**Motor-driven linear actuator for a boat's autopilot**

**Who needs it**
- Boatyards and autopilot installers, who order from our catalogue for inboard rudders. They bolt it down, connect two cables and leave.
- The autopilot's course computer steers through it. When the autopilot is off, the skipper steers by hand with it still attached.

**Performance**
- Stroke 254 mm, 28 mm/s unloaded
- Thrust in both directions: 3,500 N in normal steering, 6,900 N peak
- Motor stopped, autopilot on: creep under 1 mm/min at 3,500 N
- Power off: rudder free, at most 80 N at the tiller for a 12 s stroke at 20 °C
- A slow overload from the rudder is limited to 9,000 N

**Fits to**
- Shelf: four M8 bolts on a 76.2 mm square
- Tiller: 12 mm bolt at 214 mm radius, with its plane up to 8° out of line either way
- Course computer: 12 V reversing output, 30 A; second 12 V output, 2 A, live only while the autopilot steers

**Size and mass**
- Retracted and level, without leads: 800 mm long, 250 mm wide, 140 mm high
- 9 kg ready to run

**Environment**
- Salt air and bilge water; motor to IP67
- -15 to 55 °C, heeled to 30°
- No setting up by the installer beyond bolts and cables

**Making it**
- 1,000 a year
- We are a machine shop that builds marine steering gear.
- No die-casting or injection-moulding tools at this volume
- No selecting or pairing of parts at the bench

## Design

## What the rudder asks

At 214 mm radius, 6,900 N gives 6,900 × 0.214 = 1,480 N m with the tiller centred. The stroke turns the rudder asin(127 / 214) = 36° each way. The unit must also hold with the motor stopped, let go without power, and yield to a sea. Those three duties decide the drive.

## One block, no hoses

| Choice | Taken | Alternative, and why it loses |
|---|---|---|
| Drive | Electric pump and cylinder | A 5 mm lead ball screw needs 6,900 × 5 / (2π × 0.9) = 6.1 N m at 336 rpm: a reducer of about 10:1, plus a clutch, a brake and a slipping device in the bilge. Oil does all three with valves. |
| Plumbing | Pump, valves and reservoir on the cylinder | A separate power pack needs hoses, which the installer must fill and bleed. |
| Rod | Out of one end | A through rod pushes and pulls equally, but needs 254 mm more behind: 705 + 254 = 959 mm, over 800. |
| Motor | In line, behind the pump | On top of the barrel the height is 64 + 27 + 70 = 161 mm, over 140. |
| Tilt pin | 11 mm below the rod's axis | On the axis, the post must be 11 mm taller, and its bush's ends bear 90 MPa at peak thrust instead of 70. |

## Pushing is easier than pulling

A 40 mm bore has 1,257 mm², so 6,900 N takes 55 bar. A 32 mm bore would need 86 bar, and slip in a small pump grows with pressure. The 16 mm rod leaves 1,056 mm² for pulling. The bore side's relief opens at 62 bar, so the ram pushes 7,790 N at most. At 62 bar it would pull only 6,550 N, and 6,900 N takes 65 bar. The rod side's relief therefore opens at 70 bar, for 7.0 × 1,056 = 7,390 N less seal friction and back pressure. The bore side stays at 62 bar, since at 70 it would yield only at 8,800 N, too near the limit of 9,000 N.

The low pin makes thrust bend the rod. At full stroke the side force at the eye is 6,900 × 11 / 702 = 108 N. Over the 328 mm to the rod bush that gives 90 MPa, plus 35 MPa of compression. Deflection raises the total to an estimated 180 MPa, so the rod is cold-drawn bar of 380 MPa proof stress.

The barrel's wall is 4.4 mm at its flanks and 3 mm behind the screw cutaways. There 70 bar gives 7.0 × 20 / 3 = 47 MPa, against a proof stress of about 240 MPa. About 2 mm of wall is left beside the cartridge's thread in the manifold and the valve cap's seal in the pump body: 7.0 × 9.5 / 2.1 = 32 MPa and 7.0 × 8 / 2 = 28 MPa. On the front cap 70 bar presses with 7.0 × (1,056 + 113) = 8,180 N, the oil way's seal included, or 2,050 N on each M6 screw.

## Standing on a post

The post turns in a 35 × 26 mm solid bronze bush, whose middle lies 35.8 mm below the pin. Its ends bear 3,500 / (35 × 26) × (1 + 6 × 35.8 / 26) = 36 MPa at rated thrust and 70 MPa at peak. The manifold's underside lands on the post's conical collar at 10° of tilt.

At the foot, peak thrust makes 6,900 × 53.3 mm = 368 N m. Over 88 mm from the far bolts to the opposite edge, each far bolt takes about 2,100 N.

## A pump with 0.02 mm of play

Two gears of 13 teeth, module 1 and 7 mm width move 0.61 cc a turn, or 0.49 mm of rod when extending.

| Load | Pressure | Torque at 85% efficiency |
|---|---|---|
| 3,500 N push / pull | 28 / 33 bar | 0.32 / 0.38 N m |
| 6,900 N push / pull | 55 / 65 bar | 0.63 / 0.75 N m |
| Relief open, push / pull | 62 / 70 bar | 0.71 / 0.80 N m |

The motor gives 0.4 N m rated and 0.8 N m at its peak, so no reducer is needed. Wound for 3,400 rpm unloaded, it would take 25 A at 0.8 N m, but extend the rod at only 27.5 mm/s. It is therefore wound for 3,800 rpm, and takes 25 × 3,800 / 3,400 = 28 A.

Oil slips past the gears' sides with the cube of the play: 0.05 mm would leak about 16 times as much as 0.02 mm. Pairing gears to pockets is ruled out. One cutter therefore finishes the pump's face and its pocket floors, each within ±0.011 mm, and the gears' sides are ground to ±0.004 mm. With ±0.01 mm assumed on the manifold's face, the root-sum-square scatter is about ±0.019 mm.

## Hold, let go, give way

- **Hold:** two ball checks trap the oil while the bypass is powered shut. Pump pressure moves a shuttle, which opens the returning side with an area ratio of (8 / 4)² = 4.
- **Let go:** a normally open solenoid cartridge joins both chambers and the reservoir. Its oil runs through 6.5 mm ports and an 8 mm way in the barrel.
- **Give way:** each side has a relief ball on a 2.5 mm seat, under 30 N on the bore side and 34 N on the rod side. Suction valves opening at 0.1 bar refill the other chamber through its check.

## Room for 51 cc of rod

The rod displaces 201 mm² × 254 mm = 51 cc. An open tank would feed air to the pump when heeled, so a rolling diaphragm under a spring separates oil from air. Its follower moves 19.7 mm for a stroke. With the rod in, 12 mm (31 cc) remains for hot oil; with it out, 6.8 mm (18 cc) remains for cold. The oil swells about 0.3 cc/°C.

## Pieces, materials and processes

| Pieces | Material | Process, and what it asks |
|---|---|---|
| Foot | Aluminium A356 | Cast with 2° draft, then milled and bored |
| Barrel, pump body | Aluminium 6061-T6 | Extruded: constant section first, ends and bores machined |
| Manifold | Aluminium 6061-T6 | Milled and cross-drilled: straight ways, reachable from a face |
| Front cap, reservoir base and cover | Aluminium 6061-T6 | Turned, milled or drilled |
| Piston | Aluminium 7075-T6 | Turned |
| Rod | Stainless 316, chromed | Turned, ground |
| Post, retainer, pivot pin | Stainless 316 | Turned; the post's lug is milled and the pin ground |
| Keeper plate | Stainless 316 | Laser cut |
| Valve caps, relief plugs, suction seats | Stainless 316 | Turned, sockets broached |
| Filler plug | Brass C360 | Turned, broached |
| Gears | 16MnCr5 | Turned, hobbed, hardened, ground |
| Shuttle, relief seats | 16MnCr5 | Turned, hardened, ground |
| Check seats, relief adjusters | 11SMnPb30 | Turned |
| Coupling | Steel C45 | Turned, slotted |
| Rod bush | Phosphor bronze | Turned |
| Springs | Spring steel; reservoir's in stainless 304 | Coiled |
| Diaphragm | Nitrile | Moulded in a simple press tool |
| Follower | Acetal | Turned |

## Bought parts and wiring

Motor, cartridge valve, coil and plug, rod end, all plain bushes but the rod's, seals, balls, filling valve and screws are bought. Two 2.5 mm² leads leave the motor's rear. The coil takes the installer's cable through a DIN 43650 plug. There are no hoses. The body swings on its foot, so both cables need slack on their way to the boat.

## Building and servicing it

1. Fit the pump's bushes, seal, shuttle, valves and gears.
2. Fit the manifold's bushes, dowels, relief valves and cartridge. Set the reliefs on a rig before their plugs go in, the bore side's to 62 bar and the rod side's to 70.
3. Screw the pump to the manifold and turn it by hand.
4. Add the assembled cylinder, then the reservoir, coupling and motor.
5. Lower the ram onto the post. Fit pin, keeper, coil and rod end.
6. Draw out the air and let in 0.42 l of ISO VG 32 oil through the filling valve.

The motor comes off without opening the oil circuit. The pivot pin draws out by an M5 thread, but only after the coil and its plug are off.

## Check against the brief

| Target | Verdict |
|---|---|
| Stroke 254 mm | Met |
| 28 mm/s unloaded | To be tested: 0.61 cc × 3,800 / 60 / 12.57 cm² = 30.7 mm/s extending, which leaves 9% for slip and drag. Retracting gives 36.6 |
| 3,500 N both ways | Met on torque: 0.38 N m at most, of 0.8. The 5% left under the rated 0.4 rests on an assumed efficiency: heating to be tested |
| 6,900 N both ways | Pushing, met on torque: 0.63 of 0.8 N m. Pulling takes 0.75 at an assumed 85%, and the relief leaves 7,390 − 6,900 = 490 N for seal friction and back pressure: to be tested |
| Creep under 1 mm/min | Missed in hot oil, and at -15 °C just after a stop (below). At 55 °C (about 15 mPa s) and 33 bar the spool's 0.005 mm gap leaks π × 8 × 0.005³ × 3.3 / (12 × 15 × 10⁻⁹ × 2) = 29 mm³/s, or 1.6 mm/min. Poppet valves, one for each chamber, must replace it. In cooler oil to be tested; estimated 0.5 |
| 80 N by hand | To be tested; estimated 60 at 20 °C, about 100 at 0 °C |
| Overload under 9,000 N | Met: 62 bar × 1,257 mm² = 7,790 N pushed in, 70 bar × 1,056 mm² = 7,390 N pulled out |
| Shelf, tiller bolt | Met: 9 mm holes on 76.2 mm, 12 mm eye |
| 8° out of line | Met at the joints (10°). Missed over an unbroken flat shelf: the extended rod end touches it at about 4.5°, the front cap at 5.5° and, tilted the other way, the motor at 7.9°. There the foot needs a plinth or a shelf edge. A plinth of 702 × (tan 8° − tan 4.5°) = 43 mm makes the unit 161 mm high, over 140. Question to the buyer: more height, or only shelves that end within 210 mm of the post's axis, both under the barrel and under the motor? (At 8° the barrel would touch at 264 mm, the motor at 228.) |
| 30 A and 2 A outputs | 1 A met. The motor draws 28 A with the rod side's relief open, when the pump takes 0.71 × 70 / 62 = 0.80 N m: to be tested. Missed on starting: 0.8 N m slows the motor by 2,000 rpm, so from standstill it takes about 28 × 3,800 / 2,000 = 53 A. Question to the buyer: does the output limit its current? If not, the unit needs a soft starter |
| 800 × 250 × 140 mm | Met: 705 × 225 × 118 |
| 9 kg | Met: 8 kg with oil |
| Motor IP67 | Met by the bought motor. The coil's plug depends on how the installer tightens its gland |
| -15 to 55 °C, 30° heel | Reservoir volume met: 35 × 0.3 = 10.5 cc either way, of 31 and 18; cold running to be tested |
| Salt air, bilge water | Not shown: the pump body has no coating named, and stainless screws sit in it. It must be anodised and the unit salt-tested |
| No setting up by the installer | Met: delivered filled, with the reliefs set |
| 1,000 a year, no die-casting or injection-moulding tools, no selecting or pairing | Missed on selecting: the few pumps that bind have to be sorted out (below). No piece needs such tools. 1,000 a year isn't shown: the machine hours have to be added up |

Weak spots, all still open:
- After a stop under load, the rod may slip 0.5 mm in warm oil and 1.6 mm at -15 °C before a check seats. Cold, that breaks the creep limit: the shuttle must return faster.
- A heavy rudder on a stiff mount may make the rod ripple as it extends. The shuttle's damping has to be worked out for it.
- With every tolerance at its limit, the gears' scatter of ±0.04 mm exceeds their play, so a few pumps will bind and be caught by hand. Pumps at the wide end will be slow. Sorting pumps is selecting, so a side plate, held against the gears by the pump's own pressure whichever way it turns, must take up the scatter. Its thickness, seals and pressure pockets have to be worked out, and its drag tested.
- Paired round dowels will sometimes fit tightly: one of each pair must become a diamond pin.
- The swivel is greased but has no seal; its collar must get one.
- The reservoir's spring room is vented, so bilge water can enter and must drain. The vent needs a membrane, and the four weep holes beside it must then go.

## Still open before release

The model that follows has neither the pump's side plate nor a plinth. The side plate holds up its release, as do the creep and the starting current. The shelf question must be answered before the catalogue promises 8°.

design.py (build123d, millimetres) builds the pieces and their assembly, and ends with product, the parts list, where each made piece names the folder of its shop programs. Its other words: bodies: what moves as one, the first standing still; joins: how the copies of a body hold; joints: a tree, each at 0 in the pose drawn; holds_by: the pair that keeps a setting, or hand, or load; stops: copies that meet at the end of a range; couples: gears, screws, belts and cables; followers: pushed along until they touch; springs: their two ends; cables: drawn only; order: each copy with the way it comes from, and how far; show: about six seconds of the product at work; stands: false if it is held, hung or bolted down; mounted: what a wall, door or bench holds; slings: cloth or cord fast to two bodies; carries: the load of its use; yearly: how many are made in a year; spec: the ratings, loads, sizes and flows of such a product; turn: leaves its place by turning; drives: what moves each axis; tools: tool points with their payload; tolerances: datums, sizes and fits that matter, by piece. Part 1 of 3:

FILE: design.py
"""Sealed electro-hydraulic steering ram for a boat's autopilot: 40 mm bore, 254 mm stroke, 12 V."""
from collections import namedtuple
from math import acos, atan2, cos, hypot, pi, radians, sin, sqrt, tan

from build123d import *


# x runs along the rod from the pivot. Heights named _V are measured up from the rod's axis, _Z from the mounting face.
AXIS_Z = 64.3
BORE, ROD_D, STROKE, MID_STROKE = 40, 16, 254, 574.8
EYE_X = MID_STROKE - STROKE / 2
TILT, PEAK_THRUST, RELIEF_BAR, PULL_RELIEF_BAR = 10, 6900, 62, 70  # the rod side has less area, so its relief opens later
PLAY, TIGHT = 0.04, 0.04  # off a shaft that runs or slips in a bore, and onto a bought bush, whose bore is the one that it has once pressed in
BORE_PLAY = 0.1  # off what enters the barrel, whose hard coat takes 0.025 of it

# Threads, (major diameter, pitch)
M3, M5, M6, M8, M12 = (3, 0.5), (5, 0.8), (6, 1), (8, 1.25), (12, 1.75)
M10_FINE, M12_FINE, M12_STUD = (10, 1), (12, 1), (12, 1.25)
G14 = (13.157, 1.337)  # ISO 228 G1/4
UNF34 = (19.05, 1.5875)  # 3/4-16 UNF
CLEAR_M5, CLEAR_M6, CLEAR_M8 = 5.5, 6.6, 9
DRILL_POINT, LEAD, ROOT_R = 140, 0.4, 0.5

# O-rings and their grooves
THIN_CORD, THIN_DEEP, THIN_WIDE = 1.5, 1.15, 2
THICK_CORD, THICK_DEEP, THICK_WIDE = 2, 1.55, 2.7
PORT_RING, OIL_WAY_RING, PLUG_RING, CAP_RING, GALLERY_RING, NOSE_RING = 6, 9, 10, 13, 13.5, 11.5
PUMP_RING, TANK_RING, SPIGOT_RING = 33, 44, 36.5
CARTRIDGE_RING, CARTRIDGE_CORD = 16.4, 2.2  # SAE J1926 size 8
SEAL_LEAD = 20  # the slope of a cone that a seal is pushed over

# Foot, for four M8 bolts
FOOT_W, FOOT_T, FOOT_R, FOOT_HOLES, FOOT_DRAFT = 100, 13, 12, 76.2, 2
FOOT_RELIEF_W, FOOT_RELIEF = 50, 1.3
CONE_D, CONE_Z, BOSS_D, BOSS_TOP_D, BOSS_Z = 76, 21.5, 51, 50, 32
# The swivel bush is solid bronze and greased: rated thrust puts 36 MPa on its ends, peak thrust 70.
POST_D, SWIVEL_BUSH_D, SWIVEL_BUSH_L, COLLAR_D, BUSH_FLANGE_T = 35, 39, 26, 45, 2
BUSH_SEAT_Z, RETAINER_SEAT_Z, END_FLOAT = 28.5, 4, 0.2
RETAINER_T, RETAINER_PILOT_D, RETAINER_PILOT_L, RETAINER_SCREW_L, SINK_D = 3, 20, 3, 20, 18
POST_END_Z, COLLAR_Z = RETAINER_SEAT_Z - END_FLOAT, BUSH_SEAT_Z + BUSH_FLANGE_T

# Manifold
HALF_W, TOP_V, BOTTOM_V = 38.5, 42, -27
PUMP_X, BLOCK_X, FRONT_X, EDGE_BEVEL, SEAM_BEVEL = -33.5, -15, 51, 2, 0.6
GUSSET_V, GUSSET_R, GUSSET_X, GUSSET_TIP_Y = -12, 7, -18, 30
SCOOP_HALF, SCOOP_DEEP, SCOOP_FLOOR_R = 12.5, 12, 2
SCOOP_NOSE_X, SCOOP_NOSE_R, SCOOP_HORN_X, SCOOP_HORN_R = 21, 3, 2, 4.5  # corners, before they are rounded
SENSOR_X = 12
RELIEF_X, RELIEF_Y = 28.5, 22.5
CARTRIDGE_X, CARTRIDGE_V = 33.5, 5
SPIGOT_D, SPIGOT_L, SPIGOT_LEAD, SPIGOT_GROOVE_AT = BORE - BORE_PLAY, 8, 0.8, 2.5

# Tilt pivot
PIN_V, PIN_D, PIN_END_Y, PIN_HEAD_L, PIN_GROOVE_D = -11, 14, 30, 6, 10
LUG_D, LUG_W, PIVOT_BUSH_D = 28, 20, 16
LUG_POCKET = (35, LUG_W + 0.4, 31, 5.5)  # long, wide, deep, corner radius
KEEPER_T, KEEPER_W, KEEPER_PITCH, KEEPER_ANGLE = 2, 13, 13, 130
PIN_Z = AXIS_Z + PIN_V
KEEPER_X, KEEPER_V = KEEPER_PITCH * cos(radians(KEEPER_ANGLE)), PIN_V + KEEPER_PITCH * sin(radians(KEEPER_ANGLE))
# The collar's top is a cone, on which the manifold's underside lies flat at full tilt.
COLLAR_RIM_Z, COLLAR_TOP_Z = (round(PIN_Z - (PIN_V - BOTTOM_V + d / 2 * sin(radians(TILT))) / cos(radians(TILT)), 2) for d in (COLLAR_D, LUG_D))

# Oil ways: A feeds the full bore, B the rod side, T is the reservoir's
WAY_D, PORT_D, LINK_D = 5.5, 5, 4
OIL_WAY_D, BYPASS_PORT_D = 8, 6.5  # the oil runs through these from one chamber to the other when the boat is steered by hand
LINE_Y, LINE_V, T_V = 23.5, 13, 23
A_PORT, RETURN_V, B_PORT_SLANT = (9, 12), 24, 15
EXPANDER_D, EXPANDER_L, SWAGED = 5, 5.5, 0.1  # expanders and the filling valve slip into their holes, and grow by this much as they are set
DOWEL_D, DOWEL_L = 4, 10

# Pump body
MOTOR_X, STEP_X = -94, -52.5
PUMP_R, PUMP_TOP_HALF, PUMP_TOP_R, PUMP_SHOULDER_V, PUMP_SIDE_V = 35.5, 23.5, 7.5, 29, 8.5
NECK_SHOULDER_Y = 28.2
NECK_CORNERS = [(34.5, 14.5, 8), (23, 4.5, 7), (23, -3.5, 7)]  # y, height, radius
NECK_LOBE_V, NECK_LOBE_R = -14.5, 8
VALVE_X, VALVE_V = -69, 19
MOTOR_SCREW_Y, MOTOR_SCREW_SINK, MOTOR_SCREW_L = 29, 25, 25
PUMP_SCREWS = [(s * y, v) for y, v in ((20, 34), (22.5, -12.5)) for s in (1, -1)]
PUMP_SCREW_SINK, PUMP_SCREW_L = 11, 60
PUMP_DOWELS = [(18.5, 4.7), (-18.5, 4.7)]

# Pump gears, 0.61 cc a turn
MODULE, TEETH, SHIFT, PRESSURE_ANGLE, GEAR_W, CENTRES = 1, 13, 0.3, 20, 7, 13.6
GEAR_D = MODULE * (TEETH + 2 + 2 * SHIFT)
# The side play is kept small, since the oil slips back through it; one cutter finishes the pump's face and the pockets' floors.
SIDE_PLAY, TIP_PLAY = 0.02, 0.05
POCKET_BAND, GEAR_BAND = 0.011, 0.004  # plus or minus: on the pockets' floors and the face round them, and on the gears' sides
POCKET_D, POCKET_DEEP, MESH_V, PUMP_PORT_Y = GEAR_D + TIP_PLAY, GEAR_W + SIDE_PLAY, -CENTRES / 2, 10.5
JOURNAL_D, JOURNAL_L, GEAR_BUSH_D, GEAR_BUSH_L, SHAFT_WAY_D, DRAIN_D, DRAIN_OUTLET_D = 6, 8, 8, 8, 7, 2.5, 1.5
BUSH_SUNK, BUSH_LEAD = 0.5, 0.2  # ISO 3547 bushes are 0.25 longer or shorter, and stay below the gears' faces
SEAL_D, SEAL_L, SEAL_DEEP, CIRCLIP_D, CIRCLIP_T = 16, 5, 19, 16.8, 1
SHAFT_GALLERY_D, SHAFT_GALLERY_L = 11, 10
COUPLING_X, COUPLING_D, COUPLING_L, SLOT_W, SLOT_DEEP, SLOT_LEAD = -95, 15, 12, 3.1, 4.7, 0.7
TANG_D, TANG_T, TANG_L = 5, 3, 5  # the tang passes inside the shaft seal's lip
GEAR_X = PUMP_X - SIDE_PLAY / 2 - GEAR_W
SHAFT_L = GEAR_X - (COUPLING_X + COUPLING_L - SLOT_DEEP + END_FLOAT)
DRAIN_AT = GEAR_BUSH_L + 3
TRAP_W, TRAP_DEEP, TRAP_LAND = 2.5, 1, 2.7  # grooves that let out the oil which the mesh traps
TRAP_GROOVES = [[(s * y, MESH_V) for y in ((TRAP_LAND + TRAP_W) / 2, PUMP_PORT_Y)] for s in (1, -1)]

# Pilot checks and shuttle, along y from the middle
BALL_D, CHECK_SEAT_D, BALL_ROOM_D, SPRING_POCKET_D = 6, 4, 7, 6.2
SHUTTLE_D, SHUTTLE_PLAY, SHUTTLE_WAIST_D, SHUTTLE_WAIST_Y, LAND_END, LAND_EDGE = 8, 0.03, 5, 4.5, 11, 0.3
SHUTTLE_PIN_D, SHUTTLE_PIN_PLAY, SHUTTLE_PIN_R, SHUTTLE_TRAVEL, PILOT_LIFT, BALL_LIFT = 2.5, 0.05, 0.3, 1.4, 0.4, 1.5
NOTCH_W, NOTCH_DEEP = 1, 0.5  # passes the rod's own 7.4 cc/s at 2.5 bar, and no runaway
RISER_Y, RISER_D, GALLERY_Y, GALLERY_D = 13, 4.5, 7.5, 10
SLEEVE_D, SLEEVE_PLAY, SLEEVE_NECK_D, SLEEVE_WAIST_D = 11, 0.12, 6.5, 9.4
SLEEVE_NOSE_Y, SLEEVE_NECK_Y, SLEEVE_SHOULDER_Y, SLEEVE_WAIST_Y, CHECK_SEAT_Y = 8.5, 13.2, 16.5, (20.8, 26.2), 21.5
SEAT_BORE_Y, CAP_DRILL_Y = 14.1, 20.5
DASHPOT_VENT_D, DASHPOT_SHUTS = 1.5, 0.9  # each dashpot is open to its riser until the shuttle has gone this far toward it
SLEEVE_HOLES = [(LAND_END - LAND_EDGE + DASHPOT_SHUTS - DASHPOT_VENT_D / 2, DASHPOT_VENT_D), (15.2, 2.5), (24, 3.5)]  # y, diameter
Spring = namedtuple("Spring", "wire outer coils free fitted")
VALVE_SPRING = Spring(0.35, 5.8, 7, 11.5, 9.5)  # 0.26 N on the 4 seat is 0.2 bar
SUCTION_SPRING = Spring(0.3, 5, 7, 10.4, 9.5)  # 0.1 N on the 3.5 seat is 0.1 bar: while a relief blows, the other chamber refills through both from 0.1 bar of vacuum
RELIEF_SPRING = Spring(1, 5.8, 5, 11.2, 9.5)  # 30 N on the 2.5 seat is 62 bar, set by the adjuster on a rig before the plug goes in; the rod side's goes a quarter turn deeper, for 34 N and 70 bar
TANK_SPRING = Spring(2.5, 42, 4, 86, 38.5)  # 0.25 bar with the rod in, 0.15 with it out

# Suction valves, up from their spot faces
SUCTION_V, SUCTION_SPOT_D, SUCTION_FEED, SUCTION_HOLE_AT, SUCTION_LAND_AT, SUCTION_L = -27, 16.5, 7.5, 9, 11.5, 16.5
SUCTION_D, SUCTION_WAIST_D, SUCTION_SEAT_D, SUCTION_HOLE_D, SUCTION_DRILL_AT = 8, 6.5, 3.5, 3, 10.5
SUCTION_POCKET_D, RISER_SLOT_L, RISER_SLOT_W, RISER_SLOT_R = 5.2, 7, 3, 0.5  # the lifted ball stops on the rim of its spring's pocket, and the oil passes it in the ends of a slot up the riser

# Relief valves and filling valve
RELIEF_BALL_D, RELIEF_SEAT_D, RELIEF_GUIDE_D, RELIEF_GUIDE_L = 5, 2.5, 5.5, 2.5
INSERT_D, INSERT_L, INSERT_TIGHT, INSERT_V = 8, 5, 0.04, 16.5  # ISO 286 H7/x6
RELIEF_SEAT_V = INSERT_V + INSERT_L - RELIEF_GUIDE_L
ADJUSTER_L, ADJUSTER_KEY, ADJUSTER_RECESS_D, ADJUSTER_RECESS_L = 4, 3, 6, 1
FILL_VALVE_D, FILL_VALVE_L, FILL_VALVE_DEEP = 5.5, 7.3, 16

# Plugs: head diameter and height, thread and its length, key size and depth. Their short threads see under 10 MPa of shear at the relief pressure.
Plug = namedtuple("Plug", "head_d head_h thread length key key_deep")
VALVE_CAP = Plug(18, 7.5, G14, 10, 6, 4.5)
FILLER_PLUG = Plug(19.5, 5, G14, 7, 8, 4.5)
RELIEF_PLUG = Plug(15.5, 2.5, M10_FINE, 6, 5, 3)
SUCTION_PLUG = RELIEF_PLUG  # sunk in the belly

# Bypass cartridge in the industry's three-way cavity, size 08-3, with the O-ring taper of SAE J1926: steps as (diameter, depth)
CAVITY_MOUTH_D, CAVITY_TAPER, CAVITY_B, CAVITY_A, CAVITY_T = 20.6, 15, (17.5, 17.3), (15.88, 31.6), (14.28, 43.3)
CARTRIDGE_PORTS = [14.3, 28.6]  # depths of B and A
CARTRIDGE_NECK_L, CARTRIDGE_THREAD_L, CARTRIDGE_L = 3, 11, 41
CARTRIDGE_SEALS = [(CAVITY_A[0], 22.5), (CAVITY_T[0], 37.5)]
BYPASS_PORT_Y = CARTRIDGE_PORTS[1] - HALF_W
SPOOL_D, SPOOL_PLAY, SPOOL_HOLE_D, SPOOL_TRAVEL = 8, 0.01, 2, 4  # lapped, and shut by 2 of overlap: at rated thrust the rod creeps 0.5 mm a minute

# Coil and its DIN 43650 form A plug
COIL_X0, COIL_X1, COIL_Y, COIL_L, COIL_H, TUBE_D = 7, 53, -49.5, 36.5, 36, 13
COIL_NUT_D, COIL_NUT_L, COIL_NUT_AF, COIL_NUT_HEX = 19.5, 16, 17, 7
PLUG_W, PLUG_L, GASKET_W, GASKET_T, PLINTH_T, GASKET_SQUEEZE, CONTACTS = 26.5, 21.5, 28.5, 5.5, 3, 0.7, 18
GLAND_D, GLAND_L, GLAND_BORE, GLAND_AT, GLAND_FLUTE_D = 20.5, 17, 9, 13, 5
PLUG_PANEL, PLUG_PANEL_DEEP = (19, 14.5, 1.5), 0.3  # wide, long, corner radius
PLUG_Y = COIL_Y - COIL_L / 2

# Barrel and front cap
CAP_X, CAP_T, CAP_NOSE_D, CAP_NOSE_L = 373.5, 17.5, 31, 22
BARREL_L = CAP_X - FRONT_X
LOBE_AT, LOBE_R, FLANK_R, OIL_LOBE_Y, OIL_LOBE_BLEND, OIL_WAY_Y = 20, 7, 70, -28, 10, -27.5
FLANGE_T, CUTAWAY_FLOOR, CUTAWAY_R, CUTAWAY_END, RUN_OUT_R = 14, 23, 19, 54, 55
BARREL_SCREW_L, CAP_SCREW_SINK = 25, 6.5
BARREL_SCREWS = [(a * LOBE_AT, b * LOBE_AT) for a in (1, -1) for b in (1, -1)]
BORE_LEAD = (0.8, 1.4)  # radial, long
FEED_SLOT_D, FEED_SLOT_Y, FEED_SLOT_AT, FEED_SLOT_W = 20, -16.8, 9, 4  # joins the oil way to the bore
ROD_BUSH_D, ROD_BUSH_L, ROD_BUSH_TIGHT, ROD_WAY_D, WIPER_MOUTH_D = 24, 22, 0.06, 16.4, 19.5
ROD_SEAL_D, ROD_SEAL_L, ROD_SEAL_ROOM = 22, 5, 5.7

# Piston and rod
PISTON_X = FRONT_X + SPIGOT_L
PISTON_L = CAP_X - CAP_NOSE_L - STROKE - PISTON_X
# The rod's long pilot takes the guides' bending moment at 50 MPa; its shoulder bears 12 kN of preload and peak thrust at 260 MPa, half the piston's yield.
PISTON_D, PISTON_BOSS_D, PISTON_BOSS_L, PISTON_FLATS, ROD_PILOT, ROD_STUD_L = 39.6, 19, 6, 17, 14, 16.5
STUD_RELIEF_D, STUD_RELIEF_L, ROD_RELIEF_D, ROD_RELIEF_L, ROD_RELIEF_R, ROD_EDGE = 10.2, 3, 9.4, 3.5, 1, 0.2
ROD_GROUND_D, ROD_THREAD_L = 15.92, 20
ROD_NECK_D, ROD_NECK_L, ROD_FLATS, ROD_FLATS_L = 15, 5.3, 13, 5  # the neck and its flats pass inside the seals' lips

# Rod end, ISO 12240-4 series K, M12. Its own collar serves as the locknut: it is tightened on the rod's shoulder.
EYE_D, EYE_W, EYE_BORE, EYE_BALL_D, EYE_BALL_W, LINER_D = 32, 12, 12, 22, 16, 25.5
SHANK_D, SHANK_L, SHANK_THREAD_L, SHANK_COLLAR_D, SHANK_COLLAR_L, SHANK_FLATS = 17.5, 50, 22, 22, 6.5, 19
ROD_X = PISTON_X + PISTON_L - ROD_PILOT
ROD_L = EYE_X - SHANK_L - ROD_X

# Reservoir
TANK_X, TANK_V, TANK_D, TANK_SPLIT_Y = 28, 8.5, 91, 62
TANK_BASE_L = TANK_SPLIT_Y - HALF_W
TANK_BEVEL_RISE, TANK_REAR_RISE, TANK_FRONT_KNEE = 16, 13, (38, 6)
COVER_FLANGE_T, CUP_D, CUP_L, DOME_D, DOME_TOP_D, DOME_L, VENT_D = 7.5, 67, 54.5, 35, 24, 6, 5
COVER_PCD, COVER_SCREW_L, WEEP_D, WEEP_PCD = 80, 16, 1.5, 60
TANK_BORE, TANK_FLOOR, RIM_D, COVER_PILOT_L, CUP_DEEP = 62, 7, 71, 1.5, 51
GUTTER_W, GUTTER_DEEP, GUTTER_RUN_ON, TANK_SINK_D = 4, 1.5, 12, 11.4
BEAD_W, BEAD_T, BEAD_SQUEEZED, COVER_LIP_D = 2, 2.5, 2, 65  # the diaphragm's bead is trapped behind a lip of the cover
SPRING_SEAT_D, SPRING_SEAT_L, SKIN_T, FOLLOWER_D, FOLLOWER_L, FOLLOWER_WALL, FOLLOWER_R = 43, 1, 1, 53, 28, 2.5, 3
TANK_SEAL_AT, TANK_SCREW_AT, TANK_DOWEL_AT, TANK_SCREW_L = (25, 10), 12, 17, 16
TANK_SCREWS = [(TANK_SEAL_AT[0] + a * TANK_SCREW_AT, TANK_SEAL_AT[1] + b * TANK_SCREW_AT) for a in (1, -1) for b in (1, -1)]
TANK_DOWELS = [(TANK_SEAL_AT[0] + a * TANK_DOWEL_AT, TANK_SEAL_AT[1]) for a in (1, -1)]
FOLLOWER_AT = CUP_DEEP + SPRING_SEAT_L - TANK_SPRING.fitted - FOLLOWER_WALL
FOLLOWER_TRAVEL = round(STROKE * ROD_D**2 / ((TANK_BORE + FOLLOWER_D) / 2) ** 2, 1)
# The oil swells by 0.3 cc a degree. With the rod in, 31 cc of room are left, enough for 120 C; with it out 18 cc of oil, and then the diaphragm lies on the base's smooth floor.
FOLLOWER_RESERVE = CUP_DEEP - FOLLOWER_AT - FOLLOWER_L
FOLLOWER_DROP = FOLLOWER_AT - SKIN_T + TANK_BASE_L - TANK_FLOOR

# Motor
MOTOR_D, MOTOR_L, MOTOR_FLANGE_D, MOTOR_FLANGE_T = 64, 143, 69.5, 11.5
MOTOR_SPIGOT_D, MOTOR_SPIGOT_L, MOTOR_SHAFT_D = 25, 2.5, 8
MOTOR_BOSS_D, MOTOR_BOSS_L, END_CAP_L, MOTOR_SEAM, TIE_BOLT_V, TIE_HEAD_D, TIE_HEAD_H = 32, 4.5, 10, 0.4, 25, 9, 2
WIRE_D, CORE_D, WIRE_Y, WIRE_V, WIRE_OUT, TWIST_Y, TWIST_PITCH, TWIST_R, TWIST_QUARTERS, BARE_L = 2.5, 1.8, -18, -11, 16.5, -47, 25, 2.8, 6, 14


def seated(ball_d, hole_d):
    """How far a ball's centre stands from the rim that it sits on."""
    return sqrt(ball_d**2 - hole_d**2) / 2


def cone_length(wide, narrow, slope=SEAL_LEAD):
    return round((wide - narrow) / 2 / tan(radians(slope)), 2)


def spring_bore(spring):
    return spring.outer - 2 * spring.wire


CHECK_BALL_Y = CHECK_SEAT_Y + seated(BALL_D, CHECK_SEAT_D)
SUCTION_BALL_V = SUCTION_V + SUCTION_L + seated(BALL_D, SUCTION_SEAT_D)
SUCTION_STOP_V = round(SUCTION_BALL_V + BALL_LIFT + seated(BALL_D, SUCTION_POCKET_D), 2)
RELIEF_BALL_V = RELIEF_SEAT_V + seated(RELIEF_BALL_D, RELIEF_SEAT_D)
CHECK_SPRING_Y = CHECK_BALL_Y + seated(BALL_D, spring_bore(VALVE_SPRING))
SUCTION_SPRING_V = SUCTION_BALL_V + seated(BALL_D, spring_bore(SUCTION_SPRING))
RELIEF_SPRING_V = RELIEF_BALL_V + seated(RELIEF_BALL_D, spring_bore(RELIEF_SPRING))
ADJUSTER_V = RELIEF_SPRING_V + RELIEF_SPRING.fitted - ADJUSTER_RECESS_L

# ---------------------------------------------------------------- Features

# A hole, from its spots on a face inward. how: drilled, flat (flat-bottom drill), milled, reamed, bored, tapped or coned.
# under: how deep from the hole's mouth the drill goes before a reamer or tap. lead: the chamfer at its mouth.
Bore = namedtuple("Bore", "name spots how d depth under pitch lead", defaults=(0, 0, 0))
Groove = namedtuple("Groove", "z0 z1 d")
NORMALS = {"+X": (1, 0, 0), "-X": (-1, 0, 0), "+Y": (0, 1, 0), "-Y": (0, -1, 0), "+Z": (0, 0, 1), "-Z": (0, 0, -1),
           "slanted": (cos(radians(B_PORT_SLANT)), -sin(radians(B_PORT_SLANT)), 0)}
DOWN, UP = (Align.CENTER, Align.CENTER, Align.MAX), (Align.CENTER, Align.CENTER, Align.MIN)
ORIGIN = [(0, 0, 0)]


def tapped(name, spots, thread, engaged, under=None, lead=LEAD):
    """A blind thread for a screw that goes `engaged` deep."""
    d, pitch = thread
    depth = round(engaged + 1.5 * pitch + 0.05, 1)
    return Bore(name, spots, "tapped", d, depth, under or round(depth + 1.5 * pitch + 0.3, 1), pitch, lead)


def reamed(name, spots, d, depth, under=None, lead=0.3):
    return Bore(name, spots, "reamed", d, depth, under or depth + 0.7, 0, lead)


def coned(name, spots, wide, d, slope=SEAL_LEAD):
    """The lead-in for an O-ring, from the end of a wider hole into the bore that it seals in."""
    return Bore(name, spots, "coned", d, cone_length(wide, d, slope), lead=(wide - d) / 2)


def sunk(spots, face, depth):
    return [tuple(p - n * depth for p, n in zip(spot, NORMALS[face])) for spot in spots]


def ring_recess(name, spots, ring):
    return Bore(name, spots, "milled", ring + 2 * THIN_CORD, THIN_DEEP)


def pilot_d(bore):
    """The drill that goes before a tap, reamer or boring head."""
    return {"tapped": round(bore.d - bore.pitch, 1), "reamed": bore.d - 0.2, "bored": round(bore.d - 0.5, 1)}.get(bore.how, bore.d)


def point_length(d):
    return d / 2 / tan(radians(DRILL_POINT / 2))


def half_section(points):
    """A face in the xz plane through (radius, z) points."""
    with BuildSketch(Plane.XZ) as section:
        Polygon(*points, align=None)
    return section.sketch


def turn(points, mode=Mode.ADD):
    """Revolves an outline of (radius, z) points, closed along the z axis."""
    ends = [(0, z) for r, z in (points[-1], points[0]) if r]
    revolve(half_section([*points, *ends]), Axis.Z, mode=mode)


def cut_groove(groove, to_d):
    revolve(half_section([(groove.d / 2, groove.z0), (to_d / 2, groove.z0), (to_d / 2, groove.z1), (groove.d / 2, groove.z1)]), Axis.Z, mode=Mode.SUBTRACT)


def cut_round_groove(groove, to_d, root):
    with BuildSketch(Plane.XZ) as section:
        with Locations((groove.d / 2, groove.z0)):
            RectangleRounded((to_d - groove.d) / 2 + 2 * root, groove.z1 - groove.z0, root, align=Align.MIN)
    revolve(section.sketch, Axis.Z, mode=Mode.SUBTRACT)


def bore_outline(bore):
    r, drill = bore.d / 2, pilot_d(bore) / 2
    if bore.how == "coned":
        return [(0, 0), (r + bore.lead, 0), (r, -bore.depth), (0, -bore.depth)]
    points = [(r + bore.lead, 0), (r, -bore.lead)] if bore.lead else [(r, 0)]
    points.append((r, -bore.depth))
    if bore.under:
        points += [(drill, -bore.depth), (drill, -bore.under)]
    pointed = bore.how == "drilled" or bore.under
    return [(0, 0), *points, (0, points[-1][1] - (point_length(2 * drill) if pointed else 0))]


def cut_holes(table):
    """Cuts a hole table, {face: [Bore, ...]}, into the part that is being built."""
    for face, bores in table.items():
        for bore in bores:
            tool = Solid.revolve(half_section(bore_outline(bore)).face(), 360, Axis.Z)
            with Locations(*[Plane(spot, z_dir=NORMALS[face]).location for spot in bore.spots]):
                add(tool, mode=Mode.SUBTRACT)


def ring_groove(ring):
    """Inner and outer radius of the face groove for a thick O-ring."""
    return ring / 2 + THICK_CORD - THICK_WIDE, ring / 2 + THICK_CORD


def cut_ring_groove(spot, face, ring):
    inner, outer = ring_groove(ring)
    with BuildSketch(Plane(spot, z_dir=NORMALS[face])) as groove:
        Circle(outer)
        Circle(inner, mode=Mode.SUBTRACT)
    extrude(groove.sketch, -THICK_DEEP, mode=Mode.SUBTRACT)


def hexagon(af, z, sides=6):
    with BuildSketch(Plane.XY.offset(z)) as flats:
        RegularPolygon(af / 2, sides, major_radius=False)
    return flats.sketch


def round_corners(sketch, corners):
    """Rounds the corners (x, y, radius) of the sketch that is being built."""
    for x, y, r in corners:
        fillet(sketch.vertices().sort_by_distance((x, y, 0))[0], r)


def both_sides(corners):
    return [*corners, *[(-c[0], *c[1:]) for c in reversed(corners)]]


def on_x(x, places):
    return [(x, y, v) for y, v in places]


def on_y(y, places):
    return [(x, y, v) for x, v in places]


# ---------------------------------------------------------------- Foot and pivot

FOOT_BOLTS = [(a * FOOT_HOLES / 2, b * FOOT_HOLES / 2) for a in (1, -1) for b in (1, -1)]
FOOT_BORES = {
    "-Z": [Bore("retainer recess", ORIGIN, "milled", COLLAR_D + 2, RETAINER_SEAT_Z),
           Bore("bolt holes", [(x, y, 0) for x, y in FOOT_BOLTS], "drilled", CLEAR_M8, FOOT_T + 1.5)],
    "+Z": [Bore("collar recess", [(0, 0, BOSS_Z)], "milled", COLLAR_D + 1, BOSS_Z - BUSH_SEAT_Z, lead=LEAD),
           Bore("bush seat", [(0, 0, BUSH_SEAT_Z)], "bored", SWIVEL_BUSH_D, BUSH_SEAT_Z - RETAINER_SEAT_Z + 1, lead=0.8)],
}


def foot_casting(stock=0):
    """The foot as cast, with `stock` on its sole and on the boss."""
    grow = stock * tan(radians(FOOT_DRAFT))
    with BuildPart() as casting:
        with BuildSketch(Plane.XY.offset(-stock)):
            RectangleRounded(FOOT_W + 2 * grow, FOOT_W + 2 * grow, FOOT_R + grow)
        extrude(amount=FOOT_T + stock, taper=FOOT_DRAFT)
        fillet(casting.edges().group_by(Axis.Z)[-1], 1)
        lean = (BOSS_D - BOSS_TOP_D) / 2 / (BOSS_Z - CONE_Z)
        turn([(CONE_D / 2, FOOT_T), (BOSS_D / 2, CONE_Z), (BOSS_TOP_D / 2 - lean * stock, BOSS_Z + stock)])
        fillet([e for e in casting.edges().filter_by(GeomType.CIRCLE) if min(abs(2 * e.radius - d) for d in (CONE_D, BOSS_D)) < 0.01], 3)
    return casting.part


def make_foot():
    with BuildPart() as foot:
        add(foot_casting())
        for turned in (0, 90):  # it stands on four corner pads
            Box(FOOT_W + 2, FOOT_RELIEF_W, FOOT_RELIEF, rotation=(0, 0, turned), align=UP, mode=Mode.SUBTRACT)
        cut_holes(FOOT_BORES)
    return foot.part


POST_OUTLINE = [(POST_D / 2 - 1, POST_END_Z), ((POST_D - PLAY) / 2, POST_END_Z + 1), ((POST_D - PLAY) / 2, COLLAR_Z), (COLLAR_D / 2, COLLAR_Z),
                (COLLAR_D / 2, COLLAR_RIM_Z), (LUG_D / 2, COLLAR_TOP_Z), (LUG_D / 2, PIN_Z)]
POST_BORES = {
    "-Z": [Bore("retainer pilot", [(0, 0, POST_END_Z)], "bored", RETAINER_PILOT_D, RETAINER_PILOT_L + END_FLOAT, lead=LEAD),
           tapped("retainer screw", [(0, 0, POST_END_Z)], M8, RETAINER_SCREW_L - RETAINER_T, lead=0)],
    "-Y": [reamed("pivot bush", [(0, -LUG_W / 2, PIN_Z)], PIVOT_BUSH_D, LUG_W + 1, lead=LEAD)],
}


def make_swivel_post():
    with BuildPart() as post:
        with BuildSketch(Plane.XZ):
            with BuildLine():
                Polyline((0, PIN_Z + LUG_D / 2), (0, POST_END_Z), *POST_OUTLINE)
                CenterArc((0, PIN_Z), LUG_D / 2, 0, 90)
            make_face()
        revolve(axis=Axis.Z)
        with Locations(*[(0, s * (LUG_W + LUG_D) / 2, COLLAR_TOP_Z) for s in (1, -1)]):
            Box(COLLAR_D, LUG_D, COLLAR_D, align=UP, mode=Mode.SUBTRACT)
        cut_holes(POST_BORES)
    return post.part


RETAINER_OUTLINE = [(COLLAR_D / 2 - LEAD, 0), (COLLAR_D / 2, LEAD), (COLLAR_D / 2, RETAINER_T), (RETAINER_PILOT_D / 2 - 0.1, RETAINER_T),
                    (RETAINER_PILOT_D / 2 - 0.1, RETAINER_T + RETAINER_PILOT_L - LEAD), (RETAINER_PILOT_D / 2 - 0.1 - LEAD, RETAINER_T + RETAINER_PILOT_L)]
RETAINER_BORES = {"-Z": [Bore("countersunk hole", ORIGIN, "drilled", CLEAR_M8, RETAINER_T + RETAINER_PILOT_L + 1, lead=(SINK_D - CLEAR_M8) / 2)]}


def make_retainer():
    with BuildPart() as retainer:
        turn(RETAINER_OUTLINE)
        cut_holes(RETAINER_BORES)
    return retainer.part


PIN_L = PIN_HEAD_L + HALF_W + PIN_END_Y
PIN_OUTLINE = [(PIN_D / 2 - 0.5, 0), ((PIN_D - PLAY) / 2, 0.5), ((PIN_D - PLAY) / 2, PIN_L - 1), (PIN_D / 2 - 1, PIN_L)]
PIN_GROOVE = Groove(PIN_HEAD_L - KEEPER_T - 0.1, PIN_HEAD_L + 0.1, PIN_GROOVE_D)
PIN_BORES = {"-Z": [tapped("puller thread", ORIGIN, M5, 8)]}


def make_pivot_pin():
    with BuildPart() as pin:
        turn(PIN_OUTLINE)
        cut_groove(PIN_GROOVE, PIN_D + 1)
        cut_holes(PIN_BORES)
    return pin.part


def keeper_outline():
    """A fork for the pin's groove at the origin, and a round end about its screw."""
    with BuildSketch() as outline:
        with Locations((KEEPER_PITCH, 0)):
            Circle(KEEPER_W / 2)
        with Locations((KEEPER_PITCH / 2 + 0.5, 0)):
            Rectangle(KEEPER_PITCH - 1, KEEPER_W)
        Circle(PIN_GROOVE_D / 2 + 0.2, mode=Mode.SUBTRACT)
    return outline.sketch


def make_keeper_plate():
    with BuildPart() as plate:
        extrude(keeper_outline(), KEEPER_T)
        with Locations((KEEPER_PITCH, 0, 0)):
            Hole(CLEAR_M5 / 2)
    return plate.part


# ---------------------------------------------------------------- Manifold and pump

def pump_section():
    """The pump's extruded section, as (y, height)."""
    lean = atan2(PUMP_SIDE_V, HALF_W) - acos(PUMP_R / hypot(HALF_W, PUMP_SIDE_V))
    side = [(PUMP_TOP_HALF, TOP_V), (HALF_W, PUMP_SHOULDER_V), (HALF_W, PUMP_SIDE_V), (PUMP_R * cos(lean), PUMP_R * sin(lean))]
    return belly_section(side, [(PUMP_TOP_HALF, TOP_V, PUMP_TOP_R)])


NECK_SHOULDER_V = TOP_V + (PUMP_SHOULDER_V - TOP_V) * (NECK_SHOULDER_Y - PUMP_TOP_HALF) / (HALF_W - PUMP_TOP_HALF)
NECK_SIDE = [(PUMP_TOP_HALF, TOP_V, PUMP_TOP_R), (NECK_SHOULDER_Y, NECK_SHOULDER_V, 4), *NECK_CORNERS, (sqrt(PUMP_R**2 - NECK_LOBE_V**2), NECK_LOBE_V, NECK_LOBE_R)]
GUSSET_FACE, GUSSET_H = [(GUSSET_X, HALF_W), (PUMP_X, GUSSET_TIP_Y)], GUSSET_V + 3 - BOTTOM_V


def neck_section():
    """The waisted section where pump and manifold meet; its flutes clear the motor's screws."""
    return belly_section([c[:2] for c in NECK_SIDE], NECK_SIDE)


def manifold_neck_section():
    """The same neck, whose lower flanks run out into two gussets."""
    (y0, v0, _), (y1, v1, _) = NECK_SIDE[-2:]
    corners = [*NECK_SIDE[:-1], (y0 + (y1 - y0) * (GUSSET_V - v0) / (v1 - v0), GUSSET_V, GUSSET_R)]
    with BuildSketch() as section:
        Polygon(*both_sides([(HALF_W, BOTTOM_V), (HALF_W, GUSSET_V), *[c[:2] for c in corners[::-1]]]), align=None)
        round_corners(section, both_sides(corners))
    return section.sketch


def belly_section(side, corners):
    points = both_sides(side[::-1])
    with BuildSketch() as section:
        with BuildLine():
            Polyline(*points)
            ThreePointArc(points[-1], (0, -PUMP_R), points[0])
        make_face()
        round_corners(section, both_sides(corners))
    return section.sketch


def scoop_outline(run_on=12):
    """The scoop in the manifold's top: it runs out through the front face, and leaves a nose round the sensor's hole."""
    side = [(SCOOP_HORN_X, SCOOP_HALF, SCOOP_HORN_R), (FRONT_X + run_on, SCOOP_HALF, 0)]
    corners = [(SCOOP_NOSE_X, 0, SCOOP_NOSE_R), *[(x, -y, r) for x, y, r in side], *side[::-1]]
    with BuildSketch() as scoop:
        Polygon(*[c[:2] for c in corners], align=None)
        round_corners(scoop, [c for c in corners if c[2]])
    return scoop.sketch


def lug_pocket():
    with BuildSketch() as pocket:
        RectangleRounded(LUG_POCKET[0], LUG_POCKET[1], LUG_POCKET[3])
    return pocket.sketch


GEAR_AXES = [(0, 0), (0, -CENTRES)]
LINES = [(LINE_Y, LINE_V), (-LINE_Y, LINE_V), (0, T_V)]
SPIGOT_GROOVE = Groove(SPIGOT_GROOVE_AT, SPIGOT_GROOVE_AT + THICK_WIDE, BORE - 2 * THICK_DEEP)
RELIEFS = [(RELIEF_X, s * RELIEF_Y, TOP_V) for s in (1, -1)]
CARTRIDGE = [(CARTRIDGE_X, -HALF_W, CARTRIDGE_V)]
A_LINK = [(RELIEF_X, HALF_W, LINE_V)]
TANK_WAYS = [(RELIEF_X, RETURN_V), (CARTRIDGE_X, CARTRIDGE_V)]
B_PORT = [(FRONT_X, OIL_WAY_Y, 0)]
MANIFOLD_BORES = {
    "-X": [Bore("gear bushes", on_x(PUMP_X, GEAR_AXES), "bored", GEAR_BUSH_D, GEAR_BUSH_L + BUSH_SUNK, lead=BUSH_LEAD),
           Bore("lines A, B and T", on_x(PUMP_X, LINES), "drilled", WAY_D, RELIEF_X + 2 - PUMP_X),
           reamed("pump dowels", on_x(PUMP_X, PUMP_DOWELS), DOWEL_D, DOWEL_L / 2),
           tapped("pump screws", on_x(PUMP_X, PUMP_SCREWS), M5, MOTOR_X + PUMP_SCREW_SINK + PUMP_SCREW_L - PUMP_X)],
    "+X": [ring_recess("port B seal", B_PORT, OIL_WAY_RING),
           Bore("port A", on_x(PISTON_X, [A_PORT]), "drilled", LINK_D, PISTON_X - RELIEF_X + 1),
           Bore("bypass port", on_x(PISTON_X, [(BYPASS_PORT_Y, CARTRIDGE_V)]), "drilled", BYPASS_PORT_D, PISTON_X - CARTRIDGE_X - 4),
           tapped("barrel screws", on_x(FRONT_X, BARREL_SCREWS), M6, BARREL_SCREW_L - FLANGE_T)],
    "slanted": [Bore("port B, past the cartridge's thread", B_PORT, "drilled", BYPASS_PORT_D, FRONT_X - CARTRIDGE_X - 3)],
    "+Y": [Bore("relief return", on_y(HALF_W, TANK_WAYS[:1]), "drilled", WAY_D, HALF_W + RELIEF_Y),
           Bore("bypass return", on_y(HALF_W, TANK_WAYS[1:]), "drilled", WAY_D, 2 * HALF_W - CAVITY_T[1] + 1),
           reamed("expander seat", A_LINK, EXPANDER_D, EXPANDER_L + 0.5),
           Bore("link from line A to port A", A_LINK, "drilled", LINK_D, HALF_W - A_PORT[0]),
           reamed("reservoir dowels", on_y(HALF_W, TANK_DOWELS), DOWEL_D, DOWEL_L / 2),
           tapped("reservoir screws", on_y(HALF_W, TANK_SCREWS), M5, TANK_SCREW_L - TANK_FLOOR)],
    "-Y": [coned("cartridge seal's taper", CARTRIDGE, CAVITY_MOUTH_D, UNF34[0], CAVITY_TAPER),
           tapped("cartridge thread and gallery B", CARTRIDGE, UNF34, CARTRIDGE_THREAD_L, CAVITY_B[1], lead=0),
           coned("lead-in to gallery A", sunk(CARTRIDGE, "-Y", CAVITY_B[1]), CAVITY_B[0], CAVITY_A[0]),
           Bore("cartridge gallery A", CARTRIDGE, "bored", *CAVITY_A),
           coned("lead-in to the nose", sunk(CARTRIDGE, "-Y", CAVITY_A[1]), CAVITY_A[0], CAVITY_T[0]),
           Bore("cartridge nose", CARTRIDGE, "bored", *CAVITY_T),
           reamed("pivot pin", [(0, -HALF_W, PIN_V)], PIN_D, HALF_W + PIN_END_Y + 0.5, lead=0.5),
           tapped("keeper screw", [(KEEPER_X, -HALF_W, KEEPER_V)], M5, 10 - KEEPER_T)],
    "+Z": [ring_recess("relief plug seals", RELIEFS, PLUG_RING),
           tapped("relief adjusters and plugs", RELIEFS, M10_FINE, TOP_V - ADJUSTER_V + 0.5, lead=0),
           Bore("relief seats", RELIEFS, "bored", INSERT_D, TOP_V - INSERT_V),
           Bore("ways up from lines A and B", RELIEFS, "drilled", LINK_D, TOP_V - LINE_V - 1),
           tapped("position sensor stud", [(SENSOR_X, 0, TOP_V)], M6, 7)],
}


def make_manifold():
    with BuildPart() as manifold:
        with Locations((BLOCK_X, 0, BOTTOM_V)):
            Box(FRONT_X - BLOCK_X, 2 * HALF_W, TOP_V - BOTTOM_V, align=(Align.MIN, Align.CENTER, Align.MIN))
        for k, bevel in ((0, EDGE_BEVEL), (-1, SEAM_BEVEL)):  # the coil's side, then the reservoir's
            side = manifold.faces().sort_by(Axis.Y)[k].edges()
            chamfer([side.sort_by(Axis.Z)[-1], side.sort_by(Axis.X)[-1]], bevel)
        extrude(Plane.YZ.offset(PUMP_X) * manifold_neck_section(), BLOCK_X - PUMP_X, dir=(1, 0, 0))
        with BuildSketch(Plane.XY.offset(BOTTOM_V)):
            Polygon(*GUSSET_FACE[::-1], (PUMP_X, HALF_W), align=None)
            mirror(about=Plane.XZ)
        extrude(amount=GUSSET_H, mode=Mode.SUBTRACT)
        with BuildPart(mode=Mode.SUBTRACT) as scoop:
            extrude(Plane.XY.offset(TOP_V - SCOOP_DEEP) * scoop_outline(), SCOOP_DEEP, dir=(0, 0, 1))
            fillet(scoop.edges().group_by(Axis.Z)[0].sort_by(Axis.X)[:-1], SCOOP_FLOOR_R)
        with BuildPart(mode=Mode.PRIVATE) as spigot:
            turn([(SPIGOT_D / 2, 0), (SPIGOT_D / 2, SPIGOT_L - SPIGOT_LEAD), (SPIGOT_D / 2 - SPIGOT_LEAD, SPIGOT_L)])
            cut_groove(SPIGOT_GROOVE, BORE + 1)
        add(Plane.YZ.offset(FRONT_X) * spigot.part)
        extrude(Plane.XY.offset(BOTTOM_V) * lug_pocket(), LUG_POCKET[2], mode=Mode.SUBTRACT)
        with BuildSketch(Plane.YZ.offset(PUMP_X)):
            for (y0, v), (y1, _) in TRAP_GROOVES:
                SlotCenterPoint(((y0 + y1) / 2, v), (y1, v), TRAP_W)
        extrude(amount=TRAP_DEEP, mode=Mode.SUBTRACT)
        cut_holes(MANIFOLD_BORES)
    return manifold.part


PUMP_L = PUMP_X - MOTOR_X
MOTOR_SCREWS = [(MOTOR_SCREW_Y, 0), (-MOTOR_SCREW_Y, 0)]
SUCTIONS = [(VALVE_X, s * RISER_Y, SUCTION_V) for s in (1, -1)]
SUCTION_SEALS = reamed("suction seals", SUCTIONS, SUCTION_D, SUCTION_L + 1, lead=0)
FILLER = [(VALVE_X, 0, TOP_V)]
FEED_V, FEED_Y = SUCTION_V + SUCTION_FEED, 27
CIRCLIP_GROOVE = Groove(SEAL_DEEP - SEAL_L - CIRCLIP_T - 0.1, SEAL_DEEP - SEAL_L, CIRCLIP_D)


def check_valve_bores(side):
    spot = [(VALVE_X, side * HALF_W, VALVE_V)]
    thread = tapped("valve cap, G1/4", spot, G14, VALVE_CAP.length, HALF_W - CAP_DRILL_Y, lead=0)  # its drill clears the O-ring past the line
    return [ring_recess("valve cap seal", spot, CAP_RING), thread,
            coned("lead-in to the check seat", [(VALVE_X, side * CAP_DRILL_Y, VALVE_V)], pilot_d(thread), SLEEVE_D),
            Bore("check seat", spot, "bored", SLEEVE_D, HALF_W - SLEEVE_SHOULDER_Y),
            Bore("riser's gallery", spot, "flat", GALLERY_D, HALF_W - GALLERY_Y)]


PUMP_BORES = {
    "+X": [Bore("gear pockets", on_x(PUMP_X, GEAR_AXES), "bored", POCKET_D, POCKET_DEEP),
           Bore("gear bushes", on_x(PUMP_X - POCKET_DEEP, GEAR_AXES), "bored", GEAR_BUSH_D, GEAR_BUSH_L + BUSH_SUNK, lead=BUSH_LEAD),
           Bore("drive shaft way", on_x(PUMP_X, GEAR_AXES[:1]), "drilled", SHAFT_WAY_D, PUMP_L - SEAL_DEEP - SHAFT_GALLERY_L + 1),
           Bore("idler drain", on_x(PUMP_X, GEAR_AXES[1:]), "drilled", LINK_D, PUMP_X - VALVE_X),
           Bore("pump ports", on_x(PUMP_X, [(s * PUMP_PORT_Y, MESH_V) for s in (1, -1)]), "drilled", PORT_D, PUMP_X - VALVE_X),
           ring_recess("line seals", on_x(PUMP_X, LINES), PORT_RING),
           Bore("lines A, B and T", on_x(PUMP_X, LINES), "drilled", WAY_D, PUMP_X - VALVE_X),
           reamed("dowels", on_x(PUMP_X, PUMP_DOWELS), DOWEL_D, DOWEL_L / 2 + 0.5),
           Bore("pump screws", on_x(PUMP_X, PUMP_SCREWS), "drilled", CLEAR_M5, PUMP_L - PUMP_SCREW_SINK + 1),
           Bore("motor screw heads", on_x(STEP_X, MOTOR_SCREWS), "flat", 11, MOTOR_SCREW_SINK)],

    "-X": [Bore("motor spigot", [(MOTOR_X, 0, 0)], "bored", MOTOR_SPIGOT_D, MOTOR_SPIGOT_L + 0.5, lead=0.5),
           Bore("shaft seal", [(MOTOR_X + MOTOR_SPIGOT_L + 0.5, 0, 0)], "bored", SEAL_D, SEAL_DEEP - MOTOR_SPIGOT_L - 0.5, lead=0.8),
           Bore("gallery for T round the shaft", [(MOTOR_X, 0, 0)], "flat", SHAFT_GALLERY_D, SEAL_DEEP + SHAFT_GALLERY_L),
           Bore("pump screw heads", on_x(MOTOR_X, PUMP_SCREWS), "flat", 9.5, PUMP_SCREW_SINK),
           Bore("motor screws", on_x(MOTOR_X, MOTOR_SCREWS), "drilled", CLEAR_M6, STEP_X - MOTOR_X - MOTOR_SCREW_SINK + 1)],
    "+Z": [ring_recess("filler seal", FILLER, CAP_RING),
           tapped("filler plug, G1/4", FILLER, G14, FILLER_PLUG.length, lead=0),
           reamed("filling valve", FILLER, FILL_VALVE_D, FILL_VALVE_DEEP, lead=0),
           Bore("T down through shuttle bore and shaft way", FILLER, "drilled", PORT_D, TOP_V - FEED_V + 1)],
    "-Z": [Bore("spot faces", [(x, y, -PUMP_R) for x, y, _ in SUCTIONS], "milled", SUCTION_SPOT_D, PUMP_R + SUCTION_V),
           ring_recess("suction plug seals", SUCTIONS, PLUG_RING),
           tapped("suction seats", SUCTIONS, M10_FINE, SUCTION_PLUG.length, SUCTION_DRILL_AT, lead=0),
           coned("lead-in to the suction seals", sunk(SUCTIONS, "-Z", SUCTION_DRILL_AT), M10_FINE[0] - M10_FINE[1], SUCTION_D),
           SUCTION_SEALS,
           Bore("suction balls' rooms", SUCTIONS, "flat", pilot_d(SUCTION_SEALS), SUCTION_STOP_V - SUCTION_V),
           Bore("suction springs", SUCTIONS, "flat", SUCTION_POCKET_D, round(SUCTION_SPRING_V + SUCTION_SPRING.fitted - SUCTION_V, 2)),
           Bore("risers to the shuttle", SUCTIONS, "drilled", RISER_D, VALVE_V - SUCTION_V - 1)],
    "+Y": [*check_valve_bores(1),
           Bore("expander spot face", [(VALVE_X, PUMP_R, FEED_V)], "flat", 7, PUMP_R - FEED_Y),
           reamed("expander seat", [(VALVE_X, FEED_Y, FEED_V)], EXPANDER_D, EXPANDER_L + 0.5),
           Bore("suction feed", [(VALVE_X, FEED_Y, FEED_V)], "drilled", LINK_D, FEED_Y + RISER_Y)],
    "-Y": [*check_valve_bores(-1),
           reamed("shuttle bore", [(VALVE_X, -HALF_W, VALVE_V)], SHUTTLE_D, HALF_W + GALLERY_Y + 1, lead=0)],
}


def port_slot():
    """Joins the two pump ports to the teeth on each side of the mesh."""
    with BuildSketch() as slot:
        with Locations((0, MESH_V)):
            SlotCenterToCenter(2 * PUMP_PORT_Y, WAY_D)
    return slot.sketch


def make_pump_body():
    belly = PUMP_R + BOTTOM_V
    with BuildPart() as pump:
        extrude(Plane.YZ.offset(MOTOR_X) * pump_section(), STEP_X - MOTOR_X, dir=(1, 0, 0))
        extrude(Plane.YZ.offset(STEP_X) * neck_section(), PUMP_X - STEP_X, dir=(1, 0, 0))
        with BuildSketch(Plane.XZ):  # the belly is bevelled up to the manifold's underside
            Polygon((PUMP_X, BOTTOM_V), (PUMP_X - belly - 1, -PUMP_R - 1), (PUMP_X, -PUMP_R - 1), align=None)
        extrude(amount=HALF_W, both=True, mode=Mode.SUBTRACT)
        extrude(Plane.YZ.offset(PUMP_X) * port_slot(), -POCKET_DEEP, mode=Mode.SUBTRACT)
        cut_ring_groove((PUMP_X, 0, MESH_V), "+X", PUMP_RING)
        cut_ring_groove((MOTOR_X, 0, 0), "-X", PUMP_RING)
        with Locations(Plane.YZ.offset(MOTOR_X + CIRCLIP_GROOVE.z0).location):
            Cylinder(CIRCLIP_D / 2, CIRCLIP_GROOVE.z1 - CIRCLIP_GROOVE.z0, align=UP, mode=Mode.SUBTRACT)
        cut_holes(PUMP_BORES)
        with BuildSketch(Plane.XY.offset(SUCTION_STOP_V)):
            with Locations(*[(x, y) for x, y, _ in SUCTIONS]):
                RectangleRounded(RISER_SLOT_L, RISER_SLOT_W, RISER_SLOT_R)
        extrude(amount=VALVE_V - SUCTION_STOP_V, mode=Mode.SUBTRACT)
    return pump.part


def gear_outline():
    """Involute teeth, one of them on +x."""
    angle = radians(PRESSURE_ANGLE)
    pitch_r, root_r = MODULE * TEETH / 2, MODULE * (TEETH / 2 - 1.25 + SHIFT)
    base_r = pitch_r * cos(angle)
    half = (pi / 2 + 2 * SHIFT * tan(angle)) / TEETH + tan(angle) - angle
    radii = [base_r + (GEAR_D / 2 - base_r) * k / 5 for k in range(6)]
    flank = [(r, half - tan(acos(base_r / r)) + acos(base_r / r)) for r in radii]
    step, foot = 2 * pi / TEETH, half + 0.04
    with BuildSketch() as outline:
        with BuildLine():
            for k in range(TEETH):
                at = lambda r, a: (r * cos(k * step + a), r * sin(k * step + a))
                Line(at(root_r, -foot), at(base_r, -half))
                Spline(*[at(r, -a) for r, a in flank])
                ThreePointArc(at(radii[-1], -flank[-1][1]), at(radii[-1], 0), at(*flank[-1]))
                Spline(*[at(r, a) for r, a in flank[::-1]])
                Line(at(base_r, half), at(root_r, foot))
                ThreePointArc(at(root_r, foot), at(root_r, step / 2), at(root_r, step - foot))
        make_face()
    return outline.sketch


JOURNAL_R, TANG_END_L = (JOURNAL_D - PLAY) / 2, TANG_L + 0.5
FRONT_JOURNAL = [(JOURNAL_R, GEAR_W + JOURNAL_L - LEAD), (JOURNAL_R - LEAD, GEAR_W + JOURNAL_L)]
IDLER_JOURNALS = [(JOURNAL_R - LEAD, -JOURNAL_L), (JOURNAL_R, LEAD - JOURNAL_L), *FRONT_JOURNAL]
DRIVE_JOURNALS = [(TANG_D / 2 - LEAD, -SHAFT_L), (TANG_D / 2, LEAD - SHAFT_L), (TANG_D / 2, TANG_END_L - SHAFT_L),
                  (JOURNAL_R, TANG_END_L + cone_length(JOURNAL_D, TANG_D) - SHAFT_L), *FRONT_JOURNAL]
JOURNAL_END = [(0, 0, GEAR_W + JOURNAL_L)]
DRIVE_GEAR_BORES = {"+Z": [Bore("journal drain", JOURNAL_END, "drilled", DRAIN_D, GEAR_W + JOURNAL_L + DRAIN_AT + 1)],
                    "+X": [Bore("drain outlet", [(JOURNAL_D / 2, 0, -DRAIN_AT)], "drilled", DRAIN_OUTLET_D, JOURNAL_D / 2)]}
IDLER_GEAR_BORES = {"+Z": [Bore("journal drain", JOURNAL_END, "drilled", DRAIN_D, GEAR_W + 2 * JOURNAL_L + 1)]}


def cut_flats(across, z0, z1, root=0, size=40):
    """Two flats that face y."""
    with BuildSketch(Plane.YZ) as cuts:
        with Locations(*[(s * (across + size) / 2, (z0 + z1) / 2) for s in (1, -1)]):
            RectangleRounded(size, z1 - z0, root) if root else Rectangle(size, z1 - z0)
    extrude(cuts.sketch, size, both=True, mode=Mode.SUBTRACT)


def round_roots(part, d, heights, r):
    """Rounds the circular inside corners of diameter d."""
    fillet([e for e in part.edges().filter_by(GeomType.CIRCLE) if abs(2 * e.radius - d) < 1e-3 and any(abs(e.arc_center.Z - z) < 1e-3 for z in heights)], r)


def build_gear(gear, journals):
    extrude(gear_outline(), GEAR_W)
    turn(journals)
    round_roots(gear, 2 * JOURNAL_R, (0, GEAR_W), ROOT_R)


def make_drive_gear():
    with BuildPart() as gear:
        build_gear(gear, DRIVE_JOURNALS)
        cut_flats(TANG_T, -SHAFT_L - 1, TANG_L - SHAFT_L, ROOT_R)
        cut_holes(DRIVE_GEAR_BORES)
    return gear.part


def make_idler_gear():
    with BuildPart() as gear:
        build_gear(gear, IDLER_JOURNALS)
        cut_holes(IDLER_GEAR_BORES)
    return gear.part


COUPLING_OUTLINE = [(COUPLING_D / 2 - LEAD, 0), (COUPLING_D / 2, LEAD), (COUPLING_D / 2, COUPLING_L - LEAD), (COUPLING_D / 2 - LEAD, COUPLING_L)]


def make_coupling():
    with BuildPart() as coupling:
        turn(COUPLING_OUTLINE)
        for end in (Plane.XZ, Plane((0, 0, COUPLING_L), x_dir=(0, 1, 0), z_dir=(-1, 0, 0))):
            with BuildSketch(end):
                Polygon(*both_sides([(SLOT_W / 2 + SLOT_LEAD, 0), (SLOT_W / 2, SLOT_LEAD), (SLOT_W / 2, SLOT_DEEP)]), align=None)
            extrude(amount=COUPLING_D, both=True, mode=Mode.SUBTRACT)
    return coupling.part


# ---------------------------------------------------------------- Valves

LAND_R, NEEDLE_R = (SHUTTLE_D - SHUTTLE_PLAY) / 2, (SHUTTLE_PIN_D - SHUTTLE_PIN_PLAY) / 2
SHUTTLE_TIP = round(CHECK_BALL_Y - BALL_D / 2 + PILOT_LIFT - SHUTTLE_TRAVEL, 1)
SHUTTLE_END = [(LAND_R, LAND_END - LAND_EDGE), (LAND_R - LAND_EDGE, LAND_END), (NEEDLE_R, LAND_END), (NEEDLE_R, SHUTTLE_TIP - 0.3), (NEEDLE_R - 0.3, SHUTTLE_TIP)]
SHUTTLE_OUTLINE = [(r, -z) for r, z in SHUTTLE_END[::-1]] + SHUTTLE_END
SHUTTLE_WAIST = Groove(-SHUTTLE_WAIST_Y, SHUTTLE_WAIST_Y, SHUTTLE_WAIST_D)


def make_shuttle():
    """Pump pressure drives it across. Its notch first opens the far riser to the reservoir, and 1 on its pin lifts that side's check ball, at a pilot ratio of 4.
    Its ends are dashpot plungers in the check seats. It crosses freely, and shuts the far dashpot's vents just before the pin meets the ball, which it then damps as it throttles a helping rudder to the pump's pace."""
    with BuildPart() as shuttle:
        turn(SHUTTLE_OUTLINE)
        round_roots(shuttle, 2 * NEEDLE_R, (-LAND_END, LAND_END), SHUTTLE_PIN_R)
        cut_round_groove(SHUTTLE_WAIST, SHUTTLE_D, 2 * ROOT_R)
        with BuildSketch(Plane.YZ.offset(LAND_R - NOTCH_DEEP)):
            SlotOverall(2 * GALLERY_Y, NOTCH_W, rotation=90)
        extrude(amount=2 * NOTCH_DEEP, mode=Mode.SUBTRACT)
    return shuttle.part


CAP_TIP_Y = HALF_W - VALVE_CAP.length
SLEEVE_END_Y, SLEEVE_R = CAP_TIP_Y - END_FLOAT, (SLEEVE_D - SLEEVE_PLAY) / 2  # it floats on its O-ring: the shuttle centres it, and the cap seats on its own shoulder
DASHPOT_FLOOR_Y = LAND_END + SHUTTLE_TRAVEL
